**Kick-off: Cat6A unshielded punch-down keystone jack**

Network installers need a jack to end four-pair cable in wall plates and patch panels. It must carry 10-gigabit Ethernet and power over Ethernet. We plan 1,000,000 a year. It is a middle-priced product: cost matters, but not at the expense of Cat6A performance.

**Fits**
- Plug to IEC 60603-7: cavity 11.8 to 12.0 mm wide and 6.8 mm clear height, eight contacts at 1.02 mm pitch, latch slots 6.3 and 4.06 mm wide, catch 2.4 mm behind the face.
- Keystone opening 14.9 x 19.2 mm. The panel's edge is 1.5 to 1.6 mm thick and lies 8.2 to 9.8 mm behind the jack's face.
- Jacks sit side by side at 19 mm pitch. Shallow wall boxes limit the jack to 40 mm long and 24 mm high, ready for use.
- Solid wire, 22 to 24 AWG, insulation 0.9 to 1.2 mm; jacket 5 to 9 mm.

**Use**
- Cat6A connecting hardware limits to 500 MHz.
- 90 W power over Ethernet, 57 V at most, 1.5 A through any path.
- 750 plug insertions at 20 N or less. A latched plug holds against 50 N.
- The installer wires it on a bench with an ordinary 110 tool, whose blow reaches 130 N. The wire colours must be readable on the jack.
- The finished cable holds against a 50 N pull.
- One finger, with 20 N at most and no tool, frees the jack from behind without disturbing its neighbours.
- Indoors and dry, -10 to 60 °C. Plastics that hold or enclose live metal must be UL 94 V-0.

**Our shop**
We make small connectors. Our press tools can't cut a slot narrower than 0.8 of the sheet's thickness. Assembly is by machine, so there can be no screws and no hand fitting.

**Design reasoning**

**Eight wires in a 19 mm pitch**

The cable end sets the layout. Each wire needs its own slot, a metal fork to cut through the insulation, and room for the tool. One row of four pairs is simplest for the installer. But a tower for one pair is 6.2 mm long, so four take 24.8 even when touching. With 12.3 in front for the plug and 4.6 behind for a cable anchor, that makes 41.7 mm, over the 40 allowed. I choose two rows of two pairs, with the cable between them.

Each row is 4.1 wide. A channel for the thickest jacket, 9 mm, would give 9 + 8.2 + 1.8 for the cap's skirts = 19 mm, with nothing left between neighbours. I make the channel 6.8 wide and the body 16.8. A thicker jacket ends just behind the towers, and only its pairs run between them.

The forks are phosphor bronze. The copper is 0.51 to 0.64 mm, so a 0.4 slot bites into all of it, and our 0.8 rule then allows strip 0.5 thick. Forks 2.8 wide in slots 2.4 apart would overlap by 0.4 in line. I stagger them by 0.95, which leaves 0.45 between their faces. An eye below each slot lengthens the arms; I estimate that they squeeze the copper with 7 to 15 N, still to be tested.

**A spring that fits under a plug**

I want at least 1 N on each gold contact. Plugs vary, so the blade pushes the spring down by 0.35 to 0.65 mm. Spring-temper strip yields at 700 MPa, and I aim for 550. For a straight beam 0.45 wide, stiffness Ebt³/4L³ and stress 3Eδt/2L² together ask for 12 mm of length and 0.73 of depth. The cavity is only 8.5 deep, so that beam would have its root under the towers.

A hairpin folds the length under the cavity's floor. I blank it on edge from 0.45 strip, so the die can make it 0.36 deep near the tip and up to 0.76 at the bend, with no forming. I estimate 1.1 to 2 N at under 550 MPa. The foot reaches back under the blade, so the plastic below takes the push and the solder doesn't.

The contacts stand in a separate carrier, whose top forms the middle of the cavity's floor and whose comb guides the springs. Its ribs thin to 0.4 mm. PA6 fills them; I don't trust PC-ABS to do so at the far end of the housing's mould. The carrier also keeps the row in place for soldering.

**Crosstalk**

Pair 3-6 straddles pair 4-5 in every plug, and the jack has to cancel the coupling. Contacts 3 and 6 therefore leave the blades rearward and the other six forward.

The rest needs small capacitors, about 16 pF in all by my estimate. Stamped leads running straight from contact to fork would save a board. With 0.4 mm of plastic between them, though, 16 pF takes 16 x 0.4 / (0.00885 x 3) = 240 mm² of facing metal, out of a footprint of about 290. A four-layer FR4 board, 1.0 thick, holds the plates on its inner layers and lets the tracks cross. The contact tails stand in three rows: 0.8 holes in one row at 1.02 pitch would leave 0.22 of laminate, and three rows leave 0.77.

**Holding the panel, the plug and the cable**

The housing is one PC-ABS moulding, opened along the plug's axis with slides at the sides and below. Two fixed ramps on top enter the panel first, then the jack rocks until a latch underneath clicks. The latch's seat lies 19.4 below the ramps' seat, so a 19.2 opening keeps it bent by 0.2.

The latch arm is 11.4 wide, about 1.25 thick and 14.6 long to its catch, cut from the tray's floor by two slits. Lifting the catch 1.0 mm frees it. That takes 3 x 2400 x 1.86 / 14.6³ = 4 N at the catch, or about 10 N where a fingertip presses, some 4 mm behind the panel, at roughly 1.2% strain. Two buffers stop the catch at about 1.2. The 1.4 ramps could only leave the panel at 1.6.

The plug's latch bears on two shoulders, each 1.1 wide and 0.86 high. A 50 N pull gives 50 / (2 x 1.1 x 0.86) = 26 MPa.

The terminal block is PC, moulded along its towers, with slides for the hooks and the cap's pips. The tool trims each wire on an anvil ledge over the tray's wall, 0.5 wide beside the towers. If that ledge took the whole blow, it would see 130 / (4.3 x 0.5) = 60 MPa, about PC's yield; the slots' floors and the forks share it. Shoulders on the forks pass their share of the blow to the board and its ledges, not to the solder.

A cable tie, which the installer supplies, holds the jacket to a T-shaped anchor. The jacket lies on its top face, so a 50 N pull acts at the cable's axis, up to 4.5 higher, and bends the neck. At 1.6 thick the neck would see 6 x 50 x (0.8 + 4.5) / (4 x 1.6²) = 155 MPa, far over PC's yield. I make it 4 x 4, which gives 6 x 50 x (2 + 4.5) / (4 x 4²) = 30 MPa, and 3 more of tension. It runs on for 14 mm under the deck, between the rows, and hands its 325 Nmm to the deck on both sides. That is at most 3 x 325 / 14² = 5 N per mm, and over the 1.4 to the towers it makes 6 x 5 x 1.4 / 1.1² = 35 MPa. So thick a bar beside a 1.1 deck cools slowly and may sink or hide voids, which has still to be tried in the mould. How the block is kept from tipping in the tray, with its hooks 8 below the cable's axis, has still to be worked out. Two hooks in slots of the tray's side walls carry the pull on, at 50 / (2 x 0.55 x 1.9) = 24 MPa.

A PA6 stuffer cap keeps the wires down with a blade in each slot and clicks under the pips. Its arch makes the cable channel 9 high. Two PET labels on the tray's sides are to show the colours.

**Putting it together**

1. Press the contacts into the carrier from above, and the forks into the block from below.
2. Set both on the board; the pointed tails find their holes.
3. Solder all sixteen tails from below with a selective nozzle.
4. Slide this insert into the housing from behind. Two tabs enter the side windows and the hooks click into the tray.
5. Stick on the labels, test, and bag the jack with its cap loose.

Every piece goes in with a straight push.

**Against the brief**

- **Plug cavity:** met. Behind the lead-in it narrows from 12.0 to 11.85 wide and from 6.95 to 6.80 high. Pitch, latch slots and catch are as given.
- **Panel:** met. The face is 14.5 wide, and 1.8 between ramps and stops, from 8.1 to 9.9 behind the face, takes an edge of 1.5 or 1.6.
- **Size:** met. 17.0 wide over the labels, 35.6 long with the anchor, 21.6 high over ramps and latch; the fitted cap stays 0.1 below the ramps.
- **Cat6A to 500 MHz:** missed as it stands. I estimate near-end crosstalk on the limits with no margin, and about 1 dB outside them for return loss and for the extreme test plugs. The plates must be trimmed on a network analyser before release; the model's board has no tracks or plates yet.
- **Power:** a contact has at most 18 x 0.00014 / (0.45 x 0.36) = 16 milliohms, so 1.5 A heats it by 35 mW. Bare live metal stays about 0.4 apart for 57 V; inside the board only thin laminate parts the plates. Temperature rise and insulation are to be tested.
- **Insertion:** with 2 N on every contact, friction of 0.3 and ramps of 26°, 8 x 2 x 0.92 = 15 N, before the plug's own latch. To be tested, as are the 750 insertions.
- **50 N on plug and cable:** missed on the cable. With a 9 mm cable the anchor's neck and the deck see no more than 35 MPa, but the hooks and the front tabs aren't yet worked out for the tipping, and the model has nothing else to hold the block down. Before release the jack must hold a 9 mm cable at 50 N. The plug is to be tested. The shoulders, and the hooks without the tipping, stay under 35 MPa by the sums above, but the panel latch takes a quarter to a third of the cable's pull, and I haven't shown that it stays hooked; that must be worked out too.
- **Wire and cable:** 22 to 24 AWG fits, and so do jackets of 5 to 9 mm, the thick ones cut back behind the towers. Insulation of 0.9 to 1.2 has to squeeze into slots 0.75 to 0.81 wide; whether the thickest goes right down is to be tested.
- **110 tool:** to be tested. Slots 2.4 apart within a pair are closer than the usual 3.8 to 4, so the blade's fit must be tried, and with it how much of the blow the anvils take. The blow is meant for a bench; the tray's neck isn't sized for punching down in the panel.
- **Colours:** not shown yet. There is a label on each side, but in the model both are blank; the colour print must be drawn before release.
- **Release:** met, about 10 N and no tool. The jack rocks out to the rear with 2 mm to each neighbour.
- **Climate and flame class:** V-0 grades are chosen for all the moulded pieces; heat and cold are to be tested.
- **Shop limits:** met. The fork's slot sits exactly at 0.8 of its strip.
- **Cost:** not costed, which must be done for 1,000,000 a year before release. The four-layer board and the separate carrier are what I pay for bandwidth.

Two weak spots remain in the springs. The highest crimp, forced down onto the cavity's floor, brings them to an estimated 690 MPa, almost at yield. And a six-position phone plug bends contacts 1 and 8 for good. Both stay open: the springs must be reshaped to bring the first stress down, and it must still be settled whether phone plugs will be used, which would call for more supple outer contacts.

design.py (build123d, millimetres) builds the pieces and their assembly, and ends with product, the parts list, where each made piece names the folder of its shop programs. Its other words: bodies: what moves as one, the first standing still; joins: how the copies of a body hold; order: each copy with the way it comes from, and how far; show: about six seconds of the product at work; stands: false if it is held, hung or bolted down; mounted: what a wall, door or bench holds; beside: lies by the product; limbs: a latch, tab or flap that bends as part of its piece; yearly: how many are made in a year; spec: the ratings, loads, sizes and flows of such a product; tools: tool points with their payload.

FILE: design.py
"""Cat6A unshielded punch-down keystone jack. The plug goes in along +y; the towers point up."""
from math import copysign, radians, tan

from build123d import *


DRAFT = 0.5
WALL, MAIN_WALL, EDGE_R, PLAY = 1.0, 1.2, 0.25, 0.05
CLEAR = 0.2  # between two pieces; half of it a side where one is centred in the other
SIDES = (-1, 1)

# Keystone face and catches, for an opening of 14.9 x 19.2 in a panel 1.6 thick
FACE_W, FACE_H, NOSE_Z, NOSE_DRAFT = 14.5, 16.0, 4.0, 0.1
CATCH_Y, PANEL_T = 8.1, 1.6
STOP_Y = CATCH_Y + PANEL_T + CLEAR
BOTTOM_Z, TOP_Z = NOSE_Z - NOSE_DRAFT, NOSE_Z + FACE_H + 2 * NOSE_DRAFT
RAMP_W, RAMP_GAP, RAMP_H, RAMP_FOOT, RAMP_LAND = 5.2, 2.0, 1.4, 1.8, 0.7
LOBE_Y, LOBE_ZS, WAIST_ZS = 10.7, (5.6, 17.3), (8.0, 15.6)

# Flange and tray
WIDTH, LENGTH, CORNER_R = 16.8, 31.0, 0.6
FLANGE_Y, SEAM_Y, TRAY_Y = 11.1, 12.3, 13.2
TRAY_X, TRAY_Z, TRAY_TOP = WIDTH / 2 - MAIN_WALL, 0.9, 10.3
LEDGE_X, LEDGE_T = 6.5, 1.3

# Panel latch: its seat lies 19.4 under the ramps' seat, so that it presses on the opening's edge
LATCH_W, LATCH_T, LATCH_TIP_Y, BARB_LAND, BARB_H, TIP_T, TIP_R = 11.4, 1.3, 5.2, 1.0, 0.8, 0.6, 0.2
LATCH_ROOT_Y, SLIT, LATCH_SWING = 23.0, 0.5, 4.1
BUFFER_X, BUFFER_L, BUFFER_H = 3.0, 1.7, 0.9
LATCH_TOP = TRAY_Z + LATCH_T

# RJ45 jack, IEC 60603-7
JACK_W, JACK_H, JACK_Z, LEAD_IN = 12.0, 6.95, 9.5, 0.15
STEP_W, STEP_H, NOTCH_W, NOTCH_H, SHOULDER_Y = 6.3, 8.5, 4.06, 10.1, 2.4
JACK_DEPTH = SHOULDER_Y + 6.1
NOTCH_LEAD = 0.9  # the notch's thin roof thickens just behind the face
PITCH = 1.02
PIN_X = {pin: (4.5 - pin) * PITCH for pin in range(1, 9)}
FRONT_WALL, FLOOR_Z, ROOF_Z, PLUG_NOSE_Z = 1.05, 8.5, 18.85, 13.5
ROOM_X, TAIL_ROOM_X, LANES_X, CORE_R = 6.15, 4.75, 4.7, 0.4

# The block's tabs lie in the side windows and hold its front down; under the labels its hooks take the cable's pull
WINDOW_Y, WINDOW_Z, WINDOW_H, STRAP_X = 9.0, 11.5, 4.0, 7.3
WINDOW_X, WINDOW_CORNER = 6.0, 0.7
TAB_Z, TAB_NOSE = WINDOW_Z + CLEAR, 0.2  # the tabs are too short to flex and have no barb
HOOK_Y, HOOK_L, HOOK_H, HOOK_BARB, CREST_L = 29.2, 2.6, 1.9, 0.55, 0.4

# Terminal block
DECK_Z, TOWER_TOP, TOWER_XS, TOWER_R = 11.4, 17.7, (3.4, 7.5), 0.4
ROW_Y, PAIR_PITCH, SLOT_PITCH, PAIR_L = 21.6, 9.2, 2.4, 6.2
PAIR_YS = [ROW_Y + side * PAIR_PITCH / 2 for side in SIDES]
SLOT_YS = [y + side * SLOT_PITCH / 2 for y in PAIR_YS for side in SIDES]
SLOT_W, SLOT_Z, MOUTH_W, MOUTH_H = 0.75, 13.3, 1.6, 1.1
RELIEF_W, LIP_L = 1.1, 0.5
ANVIL_X, ANVIL_L, ANVIL_SLOPE = 8.0, 4.3, 1.5
WEB_XS, PIP_D, PIP_X, PIP_Z = (5.4, 6.55), 0.9, 7.4, 15.9
FOOT_X, FOOT_W, FOOT_L, FOOT_Z, POCKET_W = 7.05, 2.9, 5.0, 6.95, 0.7
ANCHOR_W, ANCHOR_T, TIE_ROOM, ANCHOR_HEAD_W, ANCHOR_HEAD_L = 4.0, 4.0, 3.0, 6.4, 1.6  # for a 2.5 cable tie round the jacket

# Board
BOARD_Z, BOARD_T, BOARD_W, TONGUE_W, BOARD_R = 5.8, 1.0, 13.8, 9.2, 0.5
BOARD_TOP, BOARD_FRONT, BOARD_REAR = BOARD_Z + BOARD_T, 6.7, LENGTH - MAIN_WALL - CLEAR
TAIL_L, CONTACT_HOLE, IDC_HOLE = 1.4, 0.8, 1.0

# Spring contacts: hairpins that press a plug's blade with 1.1 to 2 N over its crimp heights of 5.89 to 6.15, at under 550 MPa
# They are blanked on edge and deepest at the bend, as the strip can't be bent so tightly
CONTACT_T, CONTACT_SWING = 0.45, 5
SEAT_Z, HEEL_TOP, SHANK_W, SHANK_GRIP, CONTACT_TAIL_W = 7.6, 8.3, 0.8, 0.06, 0.4
FRONT_SPRING = [(6.4, 7.8, 0.4, 0), (1.5, 5.3, 0.54, 1.4), (1.6, 8.85, 0.66, 1.25), (4.2, 9.35, 0.39, 3), (6.8, 10.62, 0.36, 2)]
REAR_SPRING = [(8.2, 7.8, 0.36, 0), (13.1, 7.2, 0.7, 1.2), (13.1, 9.8, 0.76, 1.05), (8.8, 9.75, 0.36, 2), (6.6, 10.82, 0.36, 1.5)]
SHAPES = {"outer": [*FRONT_SPRING, (9.4, 11.0, 0.36, 0)], "plain": [*FRONT_SPRING, (9.4, 10.85, 0.36, 0)], "crowned": [*REAR_SPRING, (2.8, 9.1, 0.36, 0)]}
# Pair 3-6 leaves the plug rearward and the others forward, so that they hardly couple; pin 5 has the outer pins' shape
CONTACTS = {1: "outer", 2: "plain", 3: "crowned", 4: "plain", 5: "outer", 6: "crowned", 7: "plain", 8: "outer"}
LEG_Y = {"crowned": 7.6, "plain": 8.8, "outer": 10.0}  # three rows leave 0.47 between the solder lands
HEEL_Y = {"crowned": 5.9, "plain": 9.4, "outer": 10.6}  # each foot reaches under the plug's blade, and spares the solder
LEG_AT = {pin: (PIN_X[pin], LEG_Y[shape]) for pin, shape in CONTACTS.items()}

# Contact carrier: it bears the floor's lanes and the comb, whose ribs wouldn't fill in the housing
LANE_W, COMB_TOP, COMB_Y, SHORT_LANE_Y = 0.5, 11.8, JACK_DEPTH + CLEAR / 2, 2.3
CARRIER_W, CARRIER_TOP, CARRIER_FRONT, CARRIER_REAR = 11.8, 9.4, FRONT_WALL + CLEAR, 11.8
KEEL_Z, LANE_Z, LANE_REAR, SLOPE_YS, SIDE_PLAY = 5.2, 5.9, 10.9, (3.9, 6.5), 0.02

# Insulation displacement contacts: square to the wire and staggered to pass each other; the arms squeeze 24 to 22 AWG with 7 to 15 N
IDC_T, IDC_W, IDC_TIP_W, IDC_H, IDC_WAIST, IDC_TAIL_W = 0.5, 2.8, 2.2, 9.3, 3.5, 0.6
IDC_SLOT, IDC_VEE_W, IDC_VEE_H, EYE_W, EYE_L, EYE_Z = 0.4, 1.4, 0.9, 0.6, 3.4, 4.2
IDC_INNER_X, IDC_OUTER_X = 4.75, 5.7
ROW_AT = list(zip((IDC_OUTER_X, IDC_INNER_X, IDC_INNER_X, IDC_OUTER_X), SLOT_YS))
ROWS = {-1: (8, 7, 6, 3), 1: (1, 2, 5, 4)}  # pins from the front
IDC_AT = {pin: (side * x, y) for side, pins in ROWS.items() for pin, (x, y) in zip(pins, ROW_AT)}

# Wiring labels
LABEL_L, LABEL_H, LABEL_T, LABEL_R = 17.6, 9.5, 0.1, 0.5
LABEL_Y, LABEL_Z = (TRAY_Y + LENGTH) / 2, TRAY_Z + CORNER_R + LABEL_H / 2

# Stuffer cap: it comes loose with the jack and goes on after the wires
CAP_L, CAP_T, CAP_SKIRT_X, CAP_SKIRT_H = 15.4, 1.1, 7.5, 3.3
ARCH_H, ARCH_R = 2.7, 1.4  # the cable's channel is 6.8 wide and 9 high under the cap
BLADE_T, FORK_GAP = 0.65, 0.8
FINGER_W, FINGER_H, FINGER_ROOT_X, FINGER_SLIT = 3.4, 4.6, 3.0, 0.6
CAP_BARB, CAP_BARB_W, CAP_CREST_Z, CAP_RELEASE, CAP_AT = 0.35, 1.0, -2.4, 50, (17.5, 34.0, ARCH_H + CAP_T)


def fall(depth):
    """What the draft takes over that depth."""
    return depth * tan(radians(DRAFT))


def across(y):
    """The plane square to the plug's axis at y; it extrudes toward the face."""
    return Plane.XZ.offset(-y)


def span(u0, u1, v0, v1, mode=Mode.ADD):
    """A rectangle by its limits."""
    with Locations(((u0 + u1) / 2, (v0 + v1) / 2)):
        Rectangle(abs(u1 - u0), abs(v1 - v0), mode=mode)


def plug_room():
    """The RJ45 cavity and its stepped notch, as far as they open to the front."""
    with BuildPart() as room:
        with BuildSketch(across(0)):
            span(-JACK_W / 2, JACK_W / 2, JACK_Z, JACK_Z + JACK_H)
        extrude(amount=-JACK_DEPTH, taper=DRAFT)
        with BuildSketch(across(0)):
            span(-JACK_W / 2 - LEAD_IN, JACK_W / 2 + LEAD_IN, JACK_Z - LEAD_IN, JACK_Z + JACK_H + LEAD_IN)
        extrude(amount=-2 * LEAD_IN, taper=45)
        with BuildSketch(across(0)):
            span(-STEP_W / 2, STEP_W / 2, PLUG_NOSE_Z, JACK_Z + STEP_H)
        extrude(amount=-SHOULDER_Y)
        with BuildSketch(Plane.YZ):
            Polygon((0, PLUG_NOSE_Z), (SHOULDER_Y, PLUG_NOSE_Z), (SHOULDER_Y, ROOF_Z), (NOTCH_LEAD, ROOF_Z + 2 * PLAY), (0, JACK_Z + NOTCH_H), align=None)
        extrude(amount=NOTCH_W / 2, both=True)
    return room.part


def rear_rooms():
    """All of the housing's inside that opens to the rear."""
    with BuildPart() as rooms:
        # Tray, with a ledge for the board on each wall
        with BuildSketch(across(LENGTH)):
            span(-TRAY_X, TRAY_X, LATCH_TOP - fall(LENGTH - TRAY_Y), BOARD_Z - LEDGE_T)
            span(-LEDGE_X, LEDGE_X, NOSE_Z, BOARD_TOP)
        extrude(amount=LENGTH - TRAY_Y, taper=DRAFT)
        front_x = TRAY_X - fall(LENGTH - SEAM_Y)
        with BuildSketch(Plane.XY.offset(BOARD_Z)):
            Polygon((-front_x, SEAM_Y), (front_x, SEAM_Y), (TRAY_X, LENGTH), (-TRAY_X, LENGTH), align=None)
        extrude(amount=TRAY_TOP - BOARD_Z)
        with BuildSketch(across(LENGTH)):
            span(-TRAY_X, TRAY_X, NOSE_Z, BOARD_TOP)
        extrude(amount=MAIN_WALL + CLEAR, taper=DRAFT)
        # Grooves that set the carrier's height, and room below for its keel and the solder
        with BuildSketch(across(TRAY_Y)):
            span(-ROOM_X, ROOM_X, BOARD_Z - fall(TRAY_Y - FRONT_WALL), FLOOR_Z + PLAY)
            span(-TAIL_ROOM_X, TAIL_ROOM_X, KEEL_Z - CLEAR, BOARD_Z)
        extrude(amount=TRAY_Y - FRONT_WALL, taper=DRAFT)
        # Opening in the cavity's floor and rear wall, which the carrier fills
        with BuildSketch(across(SEAM_Y)):
            span(-LANES_X, LANES_X, BOARD_TOP, COMB_TOP + CLEAR + fall(SEAM_Y))
        extrude(amount=SEAM_Y - FRONT_WALL, taper=DRAFT)
        # Room for the plug's nose and latch, up to the two shoulders
        with BuildSketch(across(SEAM_Y)):
            span(-STEP_W / 2 - 2 * PLAY, STEP_W / 2 + 2 * PLAY, PLUG_NOSE_Z, ROOF_Z + 2 * PLAY)
        extrude(amount=SEAM_Y - SHOULDER_Y, taper=DRAFT)
        # Cored corners, and the open frame behind the cavity
        with BuildSketch(across(SEAM_Y)) as corners:
            for side in SIDES:
                span(side * (STEP_W / 2 + MAIN_WALL), side * (ROOM_X - PLAY), JACK_Z + JACK_H + WALL, ROOF_Z - PLAY)
            fillet(corners.vertices(), CORE_R)
        extrude(amount=SEAM_Y - FRONT_WALL, taper=DRAFT)
        with BuildSketch(across(SEAM_Y)):
            span(-ROOM_X, ROOM_X, BOARD_TOP, ROOF_Z)
        extrude(amount=SEAM_Y - JACK_DEPTH - MAIN_WALL, taper=DRAFT)
        # Side windows, which pass inside the flange
        with BuildSketch(Plane.XY.offset(WINDOW_Z)):
            Polygon((WINDOW_X, SEAM_Y), (WINDOW_X, WINDOW_Y + WINDOW_CORNER), (WINDOW_X + WINDOW_CORNER, WINDOW_Y), (STRAP_X, WINDOW_Y), (STRAP_X, SEAM_Y), align=None)
            mirror(about=Plane.YZ)
        extrude(amount=WINDOW_H)
    return rooms.part


def latch_slits():
    """The two slits that free the latch from the tray's floor."""
    with BuildPart() as slits:
        with BuildSketch():
            with Locations(*[(side * (LATCH_W + SLIT) / 2, LATCH_ROOT_Y / 2) for side in SIDES]):
                SlotOverall(LATCH_ROOT_Y, SLIT, rotation=90)
        extrude(amount=LATCH_TOP + EDGE_R)
    return slits.part


def make_housing():
    with BuildPart() as flange:
        # Two rounded stop lobes a side bear on the panel and let the jack rock in
        with BuildSketch(Plane.YZ) as side_view:
            with BuildLine():
                for z, ends in zip(LOBE_ZS, ([(LOBE_Y, BOTTOM_Z), (FLANGE_Y, WAIST_ZS[0])], [(FLANGE_Y, WAIST_ZS[1]), (LOBE_Y, TOP_Z)])):
                    for way, end in zip(SIDES, ends):
                        TangentArc((STOP_Y, z), end, tangent=(0, way))
                Line((FLANGE_Y, WAIST_ZS[0]), (FLANGE_Y, WAIST_ZS[1]))
                Polyline((LOBE_Y, TOP_Z), (SEAM_Y, TOP_Z), (SEAM_Y, TRAY_TOP), (TRAY_Y, TRAY_TOP), (TRAY_Y, BOTTOM_Z), (LOBE_Y, BOTTOM_Z))
            make_face()
            fillet(side_view.vertices().filter_by_position(Axis.X, LOBE_Y - PLAY, LOBE_Y + PLAY), CORNER_R)
        extrude(amount=WIDTH / 2, both=True)
        fillet([e for e in flange.edges() if abs(e.center().X) > FACE_W / 2 and e.center().Y < SEAM_Y - PLAY], EDGE_R)
    with BuildPart() as ramp:
        with BuildSketch(Plane.YZ):
            Polygon((CATCH_Y - RAMP_FOOT, TOP_Z - NOSE_DRAFT), (CATCH_Y, TOP_Z - NOSE_DRAFT), (CATCH_Y, TOP_Z + RAMP_H), (CATCH_Y - RAMP_LAND, TOP_Z + RAMP_H), align=None)
        extrude(amount=RAMP_W / 2, both=True)
        fillet([e for e in ramp.edges() if e.center().Z > TOP_Z and e.center().Y < CATCH_Y - PLAY], EDGE_R)
    with BuildPart() as housing:
        # Nose
        with BuildSketch(Plane.YZ):
            Polygon((0, NOSE_Z), (LOBE_Y, BOTTOM_Z), (SEAM_Y, BOTTOM_Z), (SEAM_Y, TOP_Z), (CATCH_Y, TOP_Z), (0, NOSE_Z + FACE_H), align=None)
        extrude(amount=FACE_W / 2, both=True)
        fillet([e for e in housing.edges() if abs(e.center().X) > WALL and e.center().Y < SEAM_Y - PLAY], EDGE_R)
        add(flange.part)
        with Locations(*[(side * (RAMP_GAP + RAMP_W) / 2, 0) for side in SIDES]):
            add(ramp.part)
        # Tray
        with BuildSketch(across(LENGTH)) as tray:
            span(-WIDTH / 2, WIDTH / 2, TRAY_Z, TRAY_TOP)
            fillet(tray.vertices().group_by(Axis.Y)[0], CORNER_R)
        extrude(amount=LENGTH - TRAY_Y)
        # Panel latch, with a sloping nose and a square catch
        with BuildSketch(Plane.YZ) as latch:
            Polygon((TRAY_Y, TRAY_Z), (TRAY_Y, LATCH_TOP), (LATCH_TIP_Y, LATCH_TOP - NOSE_DRAFT), (LATCH_TIP_Y, LATCH_TOP - TIP_T),
                    (CATCH_Y - BARB_LAND, 0), (CATCH_Y, 0), (CATCH_Y, BARB_H), (STOP_Y, BARB_H), align=None)
            fillet(latch.vertices().filter_by_position(Axis.X, 0, CATCH_Y - PLAY), TIP_R)
        extrude(amount=LATCH_W / 2, both=True)
        # Two buffers stop the latch before the ramps can leave the panel
        with BuildSketch(across(TRAY_Y)):
            for side in SIDES:
                span(side * BUFFER_X, side * (BUFFER_X + MAIN_WALL), BOTTOM_Z - BUFFER_H, BOTTOM_Z)
        extrude(amount=BUFFER_L)
        for room in (plug_room(), rear_rooms(), latch_slits()):
            add(room, mode=Mode.SUBTRACT)
        # Slots for the block's hooks
        with BuildSketch(Plane.YZ) as hook_slot:
            span(HOOK_Y - HOOK_L, HOOK_Y + CLEAR, FOOT_Z - CLEAR / 2, FOOT_Z + HOOK_H + CLEAR)
            fillet(hook_slot.vertices().group_by(Axis.X)[0], CORNER_R)
        extrude(amount=WIDTH / 2, both=True, mode=Mode.SUBTRACT)
    return housing.part


def idc_pockets():
    """Eight tapered pockets, open below, that wedge the forks at their waist and let their arms spread."""
    with BuildPart() as pockets:
        with BuildSketch(Plane.XY.offset(BOARD_TOP)):
            with Locations(*IDC_AT.values()):
                Rectangle(POCKET_W, IDC_W)
        extrude(amount=IDC_H + CLEAR + PLAY, taper=DRAFT)
    return pockets.part


def slot_reliefs():
    """Each wire slot of a row is wider inside, so that only a lip at each end grips the insulation."""
    with BuildPart() as reliefs:
        with BuildSketch(Plane.XY.offset(SLOT_Z)):
            for y in SLOT_YS:
                span(TOWER_XS[0] + LIP_L, TOWER_XS[1] - LIP_L, y - RELIEF_W / 2, y + RELIEF_W / 2)
        extrude(amount=TOWER_TOP - SLOT_Z, taper=-DRAFT)
    return reliefs.part

def make_terminal_block():
    deck = Plane.XY.offset(DECK_Z)
    with BuildPart() as row:
        # Two towers and the web between them
        with BuildSketch(deck):
            span(*TOWER_XS, SEAM_Y + WALL / 2, PAIR_YS[0] + PAIR_L / 2)
            span(*TOWER_XS, PAIR_YS[1] - PAIR_L / 2, PAIR_YS[1] + PAIR_L / 2)
        extrude(amount=TOWER_TOP - DECK_Z, taper=DRAFT)
        fillet(row.edges().group_by(Axis.Z)[-1].filter_by(Axis.Y), TOWER_R)
        with BuildSketch(deck):
            span(*WEB_XS, *PAIR_YS)
        extrude(amount=TOWER_TOP - DECK_Z, taper=DRAFT)
        # Round-nosed pip for the cap
        with BuildSketch(Plane.XY.offset(PIP_Z)) as pip:
            span(WEB_XS[1] - EDGE_R, PIP_X, ROW_Y, ROW_Y + PIP_D / 2)
            fillet(pip.vertices().group_by(Axis.X)[-1].sort_by(Axis.Y)[-1], PIP_D / 2 - PLAY)
        revolve(axis=Axis((0, ROW_Y, PIP_Z), (1, 0, 0)))
        # Anvils, on which the punch-down tool trims the wires
        with BuildSketch(Plane.YZ.offset(ANVIL_X)) as anvils:
            span(PAIR_YS[0] - ANVIL_L / 2, PAIR_YS[0] + ANVIL_L / 2, DECK_Z, SLOT_Z)
            front, rear = PAIR_YS[1] - ANVIL_L / 2, PAIR_YS[1] + PAIR_L / 2
            Polygon((front, DECK_Z), (rear + ANVIL_SLOPE, DECK_Z), (rear, SLOT_Z), (front, SLOT_Z), align=None)
            fillet(anvils.vertices().group_by(Axis.Y)[-1], EDGE_R)
        extrude(amount=-WALL)
        # Wire slots for a 110 punch-down tool, with pointed fingers
        throat = SLOT_W / 2 + fall(TOWER_TOP - MOUTH_H - SLOT_Z)
        half = [(SLOT_W / 2, SLOT_Z), (throat, TOWER_TOP - MOUTH_H), (MOUTH_W / 2, TOWER_TOP)]
        with BuildSketch(Plane.YZ):
            with Locations(*[(y, 0) for y in SLOT_YS]):
                Polygon(*half, *[(-u, z) for u, z in reversed(half)], align=None)
        extrude(amount=WIDTH / 2, mode=Mode.SUBTRACT)
        add(slot_reliefs(), mode=Mode.SUBTRACT)
        # Tab for the housing's side window
        with BuildSketch(Plane.XY.offset(TAB_Z)):
            inner, outer, tip, root = WINDOW_X + CLEAR / 2, STRAP_X - CLEAR / 2, WINDOW_Y + CLEAR, SEAM_Y + WALL / 2
            Polygon((inner, root), (inner, tip + WINDOW_CORNER), (inner + WINDOW_CORNER, tip), (outer - TAB_NOSE, tip), (outer, tip + TAB_NOSE), (outer, root), align=None)
        extrude(amount=WINDOW_H - 2 * CLEAR)
        # A foot at each fork keeps the board on its ledges. The first is open outward; the last bears the hook for the tray's wall
        for x, y in ROW_AT:
            with BuildSketch(Plane.XY.offset(TRAY_TOP)):
                span(x - FOOT_W / 2, FOOT_X if y == SLOT_YS[-1] else IDC_INNER_X + FOOT_W / 2, y - FOOT_L / 2, y + FOOT_L / 2)
            extrude(amount=FOOT_Z - TRAY_TOP, taper=DRAFT)
        with BuildSketch(Plane.XY.offset(BOARD_TOP)):
            span(IDC_OUTER_X, FOOT_X, SLOT_YS[0] - IDC_W / 2, SLOT_YS[0] + IDC_W / 2)
        extrude(amount=TRAY_TOP - BOARD_TOP, taper=DRAFT, mode=Mode.SUBTRACT)
        with BuildSketch(Plane.XY.offset(FOOT_Z)):
            root = FOOT_X - PLAY
            Polygon((root, HOOK_Y - HOOK_L), (TRAY_X + HOOK_BARB, HOOK_Y - CREST_L), (TRAY_X + HOOK_BARB, HOOK_Y), (root, HOOK_Y), align=None)
        extrude(amount=HOOK_H)
    with BuildPart() as block:
        # Front wall, flush with the housing's flange
        with BuildSketch(deck):
            span(-WIDTH / 2, WIDTH / 2, SEAM_Y, SEAM_Y + MAIN_WALL)
        extrude(amount=TOP_Z - DECK_Z, taper=DRAFT)
        fillet(block.edges().group_by(Axis.Z)[-1].filter_by(Axis.Y), EDGE_R)
        # Deck, which lies on the tray's walls and is the floor of the cable channel
        with BuildSketch(deck):
            span(-WIDTH / 2, WIDTH / 2, SEAM_Y, LENGTH)
        extrude(amount=TRAY_TOP - DECK_Z)
        # Skirt that shuts the tray behind the board
        with BuildSketch(Plane.XY.offset(TRAY_TOP)):
            span(-TRAY_X + CLEAR / 2, TRAY_X - CLEAR / 2, LENGTH - MAIN_WALL, LENGTH)
        extrude(amount=LATCH_TOP + CLEAR / 2 - TRAY_TOP, taper=DRAFT)
        # Anchor, to which the cable's jacket is tied; its neck runs on under the deck as a rib
        with BuildSketch(deck) as anchor:
            span(-ANCHOR_W / 2, ANCHOR_W / 2, PAIR_YS[0], LENGTH + TIE_ROOM)
            span(-ANCHOR_HEAD_W / 2, ANCHOR_HEAD_W / 2, LENGTH + TIE_ROOM, LENGTH + TIE_ROOM + ANCHOR_HEAD_L)
            fillet(anchor.vertices().filter_by_position(Axis.Y, LENGTH, 2 * LENGTH), CORE_R)
        extrude(amount=-ANCHOR_T)
        add([row.part, row.part.mirror(Plane.YZ)])
        add(idc_pockets(), mode=Mode.SUBTRACT)
    return block.part


def board_outline():
    with BuildSketch() as outline:
        span(-TONGUE_W / 2, TONGUE_W / 2, BOARD_FRONT, BOARD_REAR)
        span(-BOARD_W / 2, BOARD_W / 2, SEAM_Y + BOARD_R, BOARD_REAR)
        fillet(outline.vertices(), BOARD_R)
    return outline.sketch


def make_board():
    with BuildPart() as board:
        with BuildSketch():
            add(board_outline())
            for places, d in ((LEG_AT.values(), CONTACT_HOLE), (IDC_AT.values(), IDC_HOLE)):
                with Locations(*places):
                    Circle(d / 2, mode=Mode.SUBTRACT)
        extrude(amount=BOARD_T)
    return board.part


def lanes(shapes, bottom):
    """The carrier's slots for the contacts of these shapes, above a line of (y, z)."""
    flare = fall(COMB_TOP - KEEL_Z)
    with BuildPart() as slots:
        with BuildSketch(across(SEAM_Y)):
            with Locations(*[(PIN_X[pin], 0) for pin in CONTACTS if CONTACTS[pin] in shapes]):
                Polygon((-LANE_W / 2, KEEL_Z), (LANE_W / 2, KEEL_Z), (LANE_W / 2 + flare, COMB_TOP), (-LANE_W / 2 - flare, COMB_TOP), align=None)
        extrude(amount=SEAM_Y)
        with BuildSketch(Plane.YZ):
            Polygon(*bottom, (bottom[-1][0] + flare, TOP_Z), (bottom[0][0] - flare, TOP_Z), align=None)
        extrude(amount=CARRIER_W / 2, both=True, mode=Mode.INTERSECT)
    return slots.part


def tongue_room():
    """The recess under the carrier in which the board's tongue lies."""
    with BuildPart() as room:
        with BuildSketch(Plane.XY.offset(BOARD_Z)):
            span(-(TONGUE_W + CLEAR) / 2, (TONGUE_W + CLEAR) / 2, BOARD_FRONT - CLEAR / 2, SEAM_Y)
        extrude(amount=BOARD_T, taper=DRAFT)
    return room.part


def make_carrier():
    """Holds the contacts at their pitch and height. Its top is the middle of the cavity's floor, and its comb guides their tips."""
    base, slope = Plane.XY.offset(BOARD_Z), list(zip(SLOPE_YS, (LANE_Z, SEAT_Z)))
    with BuildPart() as carrier:
        # Wings that run in the housing's grooves, and a keel under the contacts' bends
        with BuildSketch(base):
            span(-CARRIER_W / 2, CARRIER_W / 2, CARRIER_FRONT, CARRIER_REAR)
        extrude(amount=FLOOR_Z - CLEAR / 2 - BOARD_Z, taper=DRAFT)
        with BuildSketch(base):
            span(-TONGUE_W / 2, TONGUE_W / 2, CARRIER_FRONT, BOARD_FRONT - CLEAR / 2)
        extrude(amount=KEEL_Z - BOARD_Z, taper=DRAFT)
        # Floor and comb, which follow the taper of the housing's opening and centre the row in it
        with BuildSketch(base):
            edge = [(LANES_X - SIDE_PLAY - fall(SEAM_Y - y), y) for y in (CARRIER_FRONT, CARRIER_REAR)]
            Polygon(*edge, *[(-x, y) for x, y in reversed(edge)], align=None)
        extrude(amount=COMB_TOP - BOARD_Z, taper=DRAFT)
        with BuildSketch(Plane.XY.offset(CARRIER_TOP)):
            span(-CARRIER_W / 2, CARRIER_W / 2, 0, COMB_Y)
        extrude(amount=COMB_TOP - CARRIER_TOP, taper=-DRAFT, mode=Mode.SUBTRACT)
        add(tongue_room(), mode=Mode.SUBTRACT)
        # Lanes with a seat for each foot; the crowned contacts' are open below and behind
        add(lanes(("outer", "plain"), [(FRONT_WALL, LANE_Z), *slope, (LANE_REAR, SEAT_Z)]), mode=Mode.SUBTRACT)
        heel, root = HEEL_Y["crowned"] - CLEAR, REAR_SPRING[0][0]
        add(lanes(("crowned",), [(SHORT_LANE_Y, LANE_Z), (SHORT_LANE_Y + WALL, LANE_Z), (heel, SEAT_Z), (root, SEAT_Z), (root + WALL, BOARD_TOP + CLEAR),
                                 (root + WALL, BOARD_Z), (SEAM_Y, BOARD_Z)]), mode=Mode.SUBTRACT)
        # Holes into which the contacts' shanks are pressed
        with BuildSketch(Plane.XY.offset(BOARD_TOP)):
            with Locations(*LEG_AT.values()):
                Rectangle(CONTACT_T, SHANK_W - SHANK_GRIP)
        extrude(amount=SEAT_Z - BOARD_TOP, mode=Mode.SUBTRACT)
    return carrier.part


def spring_edges(shape):
    """The left and right edge of a hairpin from root to tip, as corners (y, z, radius)."""
    points = [Vector(y, z) for y, z, *_ in SHAPES[shape]]
    ways = [(b - a).normalized() for a, b in zip(points, points[1:])]
    left, right = [], []
    for point, (*_, depth, radius), before, after in zip(points, SHAPES[shape], [ways[0], *ways], [*ways, ways[-1]]):
        mitre = (before + after).rotate(Axis.Z, 90) / (1 + before.dot(after))
        for edge, offset in ((left, depth / 2), (right, -depth / 2)):
            corner = point + mitre * offset
            edge.append((corner.X, corner.Y, radius - offset * copysign(1, before.cross(after).Z) if radius else 0))
    return left, right


def contact_sides(shape):
    """Corners (y, z, radius) from the pointed tail round the hairpin's outside to its tip, and back along its inside and over the foot."""
    leg, heel, root = LEG_Y[shape], HEEL_Y[shape], SHAPES[shape][0][0]
    way = 1 if heel > root else -1
    outer, inner = spring_edges(shape)[::way]
    pin = [(CONTACT_TAIL_W / 4, BOARD_TOP - TAIL_L), (CONTACT_TAIL_W / 2, BOARD_Z - CLEAR / 2), (CONTACT_TAIL_W / 2, BOARD_TOP),
           (SHANK_W / 2, BOARD_TOP + EDGE_R), (SHANK_W / 2, SEAT_Z)]
    foot = [(*inner[0][:2], CORE_R), (root + way * SHANK_W, HEEL_TOP, CORE_R), (heel, HEEL_TOP, EDGE_R), (heel, SEAT_Z, 0)]
    return ([*[(leg - way * u, z, 0) for u, z in pin], (outer[0][0], SEAT_Z, 0), *outer[1:]],
            [*inner[:0:-1], *foot, *[(leg + way * u, z, 0) for u, z in reversed(pin)]])


def make_contact(shape):
    outer, inner = contact_sides(shape)
    corners = outer + inner
    with BuildPart() as contact:
        with BuildSketch(Plane.YZ) as blank:
            Polygon(*[corner[:2] for corner in corners], align=None)
            for y, z, radius in corners:
                if radius:
                    fillet(blank.vertices().sort_by_distance((y, z))[0], radius)
        extrude(amount=CONTACT_T / 2, both=True)
    return contact.part


def make_outer_contact():
    return make_contact("outer")


def make_plain_contact():
    return make_contact("plain")


def make_crowned_contact():
    return make_contact("crowned")


def idc_outline():
    """Tail, shoulders, tapered arms and the V that leads the wire in."""
    half = [(IDC_TAIL_W / 4, -TAIL_L), (IDC_TAIL_W / 2, IDC_T - TAIL_L), (IDC_TAIL_W / 2, 0), (IDC_W / 2, 0), (IDC_W / 2, IDC_WAIST),
            (IDC_TIP_W / 2, IDC_H), (IDC_VEE_W / 2, IDC_H), (IDC_SLOT / 2, IDC_H - IDC_VEE_H)]
    return half + [(-x, z) for x, z in reversed(half)]


def make_idc():
    """A flat fork; its shoulders at z = 0 stand on the board."""
    with BuildPart() as idc:
        with BuildSketch(Plane.XZ):
            Polygon(*idc_outline(), align=None)
            span(-IDC_SLOT / 2, IDC_SLOT / 2, EYE_Z, IDC_H, Mode.SUBTRACT)
            with Locations((0, EYE_Z)):
                SlotOverall(EYE_L, EYE_W, rotation=90, mode=Mode.SUBTRACT)
        extrude(amount=IDC_T / 2, both=True)
    return idc.part


def make_label():
    with BuildPart() as label:
        with BuildSketch():
            RectangleRounded(LABEL_H, LABEL_L, LABEL_R)
        extrude(amount=LABEL_T)
    return label.part


def cap_windows():
    """The windows over the cap's two barbs."""
    with BuildPart() as windows:
        with BuildSketch(Plane.XY.offset(CAP_CREST_Z)):
            for side in SIDES:
                span(side * WEB_XS[1], side * (CAP_SKIRT_X + PLAY), -CAP_BARB_W / 2, CAP_BARB_W / 2)
        extrude(amount=CAP_T - CAP_CREST_Z)
    return windows.part


def cap_arch(wall=0):
    """The room for the cable above the towers, or with a wall the hood round it."""
    with BuildPart() as arch:
        with BuildSketch(Plane.XZ) as section:
            span(-TOWER_XS[0] - wall, TOWER_XS[0] + wall, 0, ARCH_H + wall)
            fillet(section.vertices().group_by(Axis.Y)[-1], ARCH_R + wall)
        extrude(amount=CAP_L / 2, both=True)
    return arch.part


def make_stuffer_cap():
    """z = 0 lies on the towers. A blade in each slot holds the wire down, and two sprung fingers click under the pips."""
    skirt_t, skirt_x = WIDTH / 2 - CAP_SKIRT_X, (WIDTH / 2 + CAP_SKIRT_X) / 2
    with BuildPart() as cap:
        with BuildSketch():
            Rectangle(WIDTH, CAP_L)
        extrude(amount=CAP_T)
        fillet(cap.edges().group_by(Axis.Z)[-1].filter_by(Axis.Y), EDGE_R)
        add(cap_arch(CAP_T))
        add(cap_arch(), mode=Mode.SUBTRACT)
        # Skirts that centre it on the towers, and blades that straddle the forks
        with BuildSketch():
            with GridLocations(2 * skirt_x, 0, 2, 1):
                Rectangle(skirt_t, CAP_L)
            for side in SIDES:
                for y in SLOT_YS:
                    span(side * TOWER_XS[0], side * skirt_x, y - ROW_Y - BLADE_T / 2, y - ROW_Y + BLADE_T / 2)
        extrude(amount=-CAP_SKIRT_H, taper=DRAFT)
        with BuildSketch(Plane.XY.offset(-CAP_SKIRT_H)):
            with Locations(*[(x, y - ROW_Y) for x, y in IDC_AT.values()]):
                Rectangle(FORK_GAP, WALL)
        extrude(amount=BOARD_TOP + IDC_H + CLEAR - TOWER_TOP + CAP_SKIRT_H, taper=DRAFT, mode=Mode.SUBTRACT)
        # Fingers, each freed by two slits, with a barb that slopes both ways
        with BuildSketch():
            with GridLocations(2 * skirt_x, 0, 2, 1):
                Rectangle(skirt_t, FINGER_W + FINGER_SLIT)
        extrude(amount=-FINGER_H, taper=DRAFT)
        with BuildSketch():
            with GridLocations(WIDTH + 2 * FINGER_ROOT_X, FINGER_W + FINGER_SLIT, 2, 2):
                SlotOverall(WIDTH, FINGER_SLIT)
        extrude(amount=FINGER_H, both=True, mode=Mode.SUBTRACT)
        add(cap_windows(), mode=Mode.SUBTRACT)
        with BuildSketch(Plane.XZ):
            root, crest = CAP_SKIRT_X + PLAY, PIP_X - CAP_BARB
            Polygon((root, CAP_CREST_Z + (root - crest) / tan(radians(CAP_RELEASE))), (crest, CAP_CREST_Z), (crest, CAP_CREST_Z - EDGE_R), (root, -FINGER_H), align=None)
            mirror(about=Plane.YZ)
        extrude(amount=CAP_BARB_W / 2, both=True)
    return cap.part


def legs(shape):
    return [Location((PIN_X[pin], 0, 0)) for pin in CONTACTS if CONTACTS[pin] == shape]


if __name__ == "__main__":
    outer, plain, crowned = make_outer_contact(), make_plain_contact(), make_crowned_contact()
    idc, label = make_idc(), make_label()
    assembly = Compound(children=[
        Location() * make_housing(),  # Housing-1
        Location() * make_terminal_block(),  # Terminal block-1
        Location((0, 0, BOARD_Z)) * make_board(),  # Board-1
        Location() * make_carrier(),  # Carrier-1
        *[place * outer for place in legs("outer")],  # Outer contact
        *[place * plain for place in legs("plain")],  # Plain contact
        *[place * crowned for place in legs("crowned")],  # Crowned contact
        *[Location((*IDC_AT[pin], BOARD_TOP), (0, 0, 90)) * idc for pin in PIN_X],  # IDC
        *[Location((side * WIDTH / 2, LABEL_Y, LABEL_Z), (0, side * 90, 0)) * label for side in SIDES],  # Label
        Location(CAP_AT, (0, 180, 0)) * make_stuffer_cap(),  # Stuffer cap-1
    ])

SPRINGS = {pin: f"{shape.capitalize()} contact-{sum(CONTACTS[p] == shape for p in range(1, pin + 1))}" for pin, shape in CONTACTS.items()}
IDCS = [f"IDC-{pin}" for pin in PIN_X]

product = {
    "name": "Cat6A unshielded keystone jack",
    "yearly": 1000000,
    "pieces": {
        "Housing": {"folder": "housing", "material": "PC-ABS V0", "finish": "#e9edf0 plastic"},
        "Terminal block": {"folder": "terminal_block", "material": "PC V0", "finish": "#f3f2e8 plastic"},
        "Board": {"folder": "board", "material": "FR4", "finish": "green plastic"},
        "Carrier": {"folder": "carrier", "material": "PA6 V0", "finish": "#e9edf0 plastic"},
        # Contacts and forks are of C5210 strip in spring temper, which yields at 700 MPa
        "Outer contact": {"folder": "outer_contact", "material": "phosphor bronze", "finish": "gold"},
        "Plain contact": {"folder": "plain_contact", "material": "phosphor bronze", "finish": "gold"},
        "Crowned contact": {"folder": "crowned_contact", "material": "phosphor bronze", "finish": "gold"},
        "IDC": {"folder": "idc", "material": "phosphor bronze", "finish": "tin"},
        "Label": {"folder": "label", "material": "PET", "finish": "white plastic"},
        "Stuffer cap": {"folder": "stuffer_cap", "material": "PA6 V0", "finish": "#f3f2e8 plastic"},
    },
    "bodies": {"jack": ["Housing-1"]},
    "joins": [
        ["Terminal block-1", "Housing-1", "snap"],  # the tray's walls spread to pass the hooks
        *[[copy, "Carrier-1", "press"] for copy in SPRINGS.values()],
        *[[copy, "Terminal block-1", "press"] for copy in IDCS],
        *[[copy, "Board-1", "solder"] for copy in [*SPRINGS.values(), *IDCS]],
        ["Label-1", "Housing-1", "glue"],  # the labels are self-adhesive
        ["Label-2", "Housing-1", "glue"],
    ],
    "limbs": [
        {"name": "latch", "of": "Housing-1", "box": [[-(LATCH_W + SLIT) / 2, 0, -1], [(LATCH_W + SLIT) / 2, LATCH_ROOT_Y - SLIT / 2, LATCH_TOP + EDGE_R]],
         "at": [0, LATCH_ROOT_Y - SLIT / 2, TRAY_Z + LATCH_T / 2], "axis": [-1, 0, 0], "range": [0, LATCH_SWING]},
        *[{"name": f"contact {pin}", "of": SPRINGS[pin], "box": [[-1, 0, HEEL_TOP + CLEAR / 2], [1, ROW_Y, COMB_TOP]],
           "at": [PIN_X[pin], SHAPES[shape][2][0], HEEL_TOP + CLEAR / 2], "axis": [1 if shape == "crowned" else -1, 0, 0], "range": [0, CONTACT_SWING]}
          for pin, shape in CONTACTS.items()],
    ],
    "order": [
        {"group": "contact row", "steps": [
            {"put": ["Carrier-1"]},
            {"put": list(SPRINGS.values()), "from": [0, 0, 1], "travel": 8}]},
        {"group": "terminals", "steps": [
            {"put": ["Terminal block-1"]},
            {"put": IDCS, "from": [0, 0, -1], "travel": 15}]},
        # All sixteen tails are then soldered from below, with a selective nozzle
        {"group": "insert", "steps": [
            {"put": ["Board-1"]},
            {"put": ["@contact row"], "from": [0, 0, 1], "travel": 5},
            {"put": ["@terminals"], "from": [0, 0, 1], "travel": 12}]},
        {"put": ["Housing-1"]},
        {"put": ["@insert"], "from": [0, 1, 0], "travel": 32},
        {"put": ["Label-1"], "from": [-1, 0, 0], "travel": 5},
        {"put": ["Label-2"], "from": [1, 0, 0], "travel": 5},
        {"put": ["Stuffer cap-1"], "from": [0, 0, 1], "travel": 10},  # bagged loose; the installer presses it onto the towers
    ],
    "show": [
        {"move": {"latch": LATCH_SWING}, "seconds": 1.5},
        {"move": {"latch": 0}, "seconds": 1},
        {"move": {f"contact {pin}": CONTACT_SWING for pin in PIN_X}, "seconds": 2},
        {"move": {f"contact {pin}": 0 for pin in PIN_X}, "seconds": 1.5},
    ],
    "stands": False,
    "mounted": ["Housing-1"],
    "beside": ["Stuffer cap-1"],
    "spec": {
        "mates": [["Housing-1", "RJ45 jack"], ["Housing-1", "keystone jack"]],
        # A finger frees the latch and the jack rocks out about its ramps; only the rewiring takes a tool
        "swap": {"pull": [0, 1, 0], "grip": "Terminal block-1", "release": "latch", "tools": True},
        "volts": 57,
        "loads": [{"on": "Housing-1", "newtons": 50, "way": [0, -1, 0], "at": [STEP_W / 2 - EDGE_R, SHOULDER_Y, JACK_Z + STEP_H]},  # pull on a latched plug
                  {"on": "Terminal block-1", "newtons": 50, "way": [0, 1, 0], "at": [ANCHOR_W / 2, LENGTH + TIE_ROOM, DECK_Z]},  # pull on the tied cable
                  {"on": "Terminal block-1", "newtons": 130, "way": [0, 0, -1], "at": [TOWER_XS[1], SLOT_YS[2], SLOT_Z]}],  # punch-down tool
        "amps": {copy: 1.5 for copy in [*SPRINGS.values(), *IDCS]},  # rated; 90 W of power over Ethernet takes 0.5
    },
}
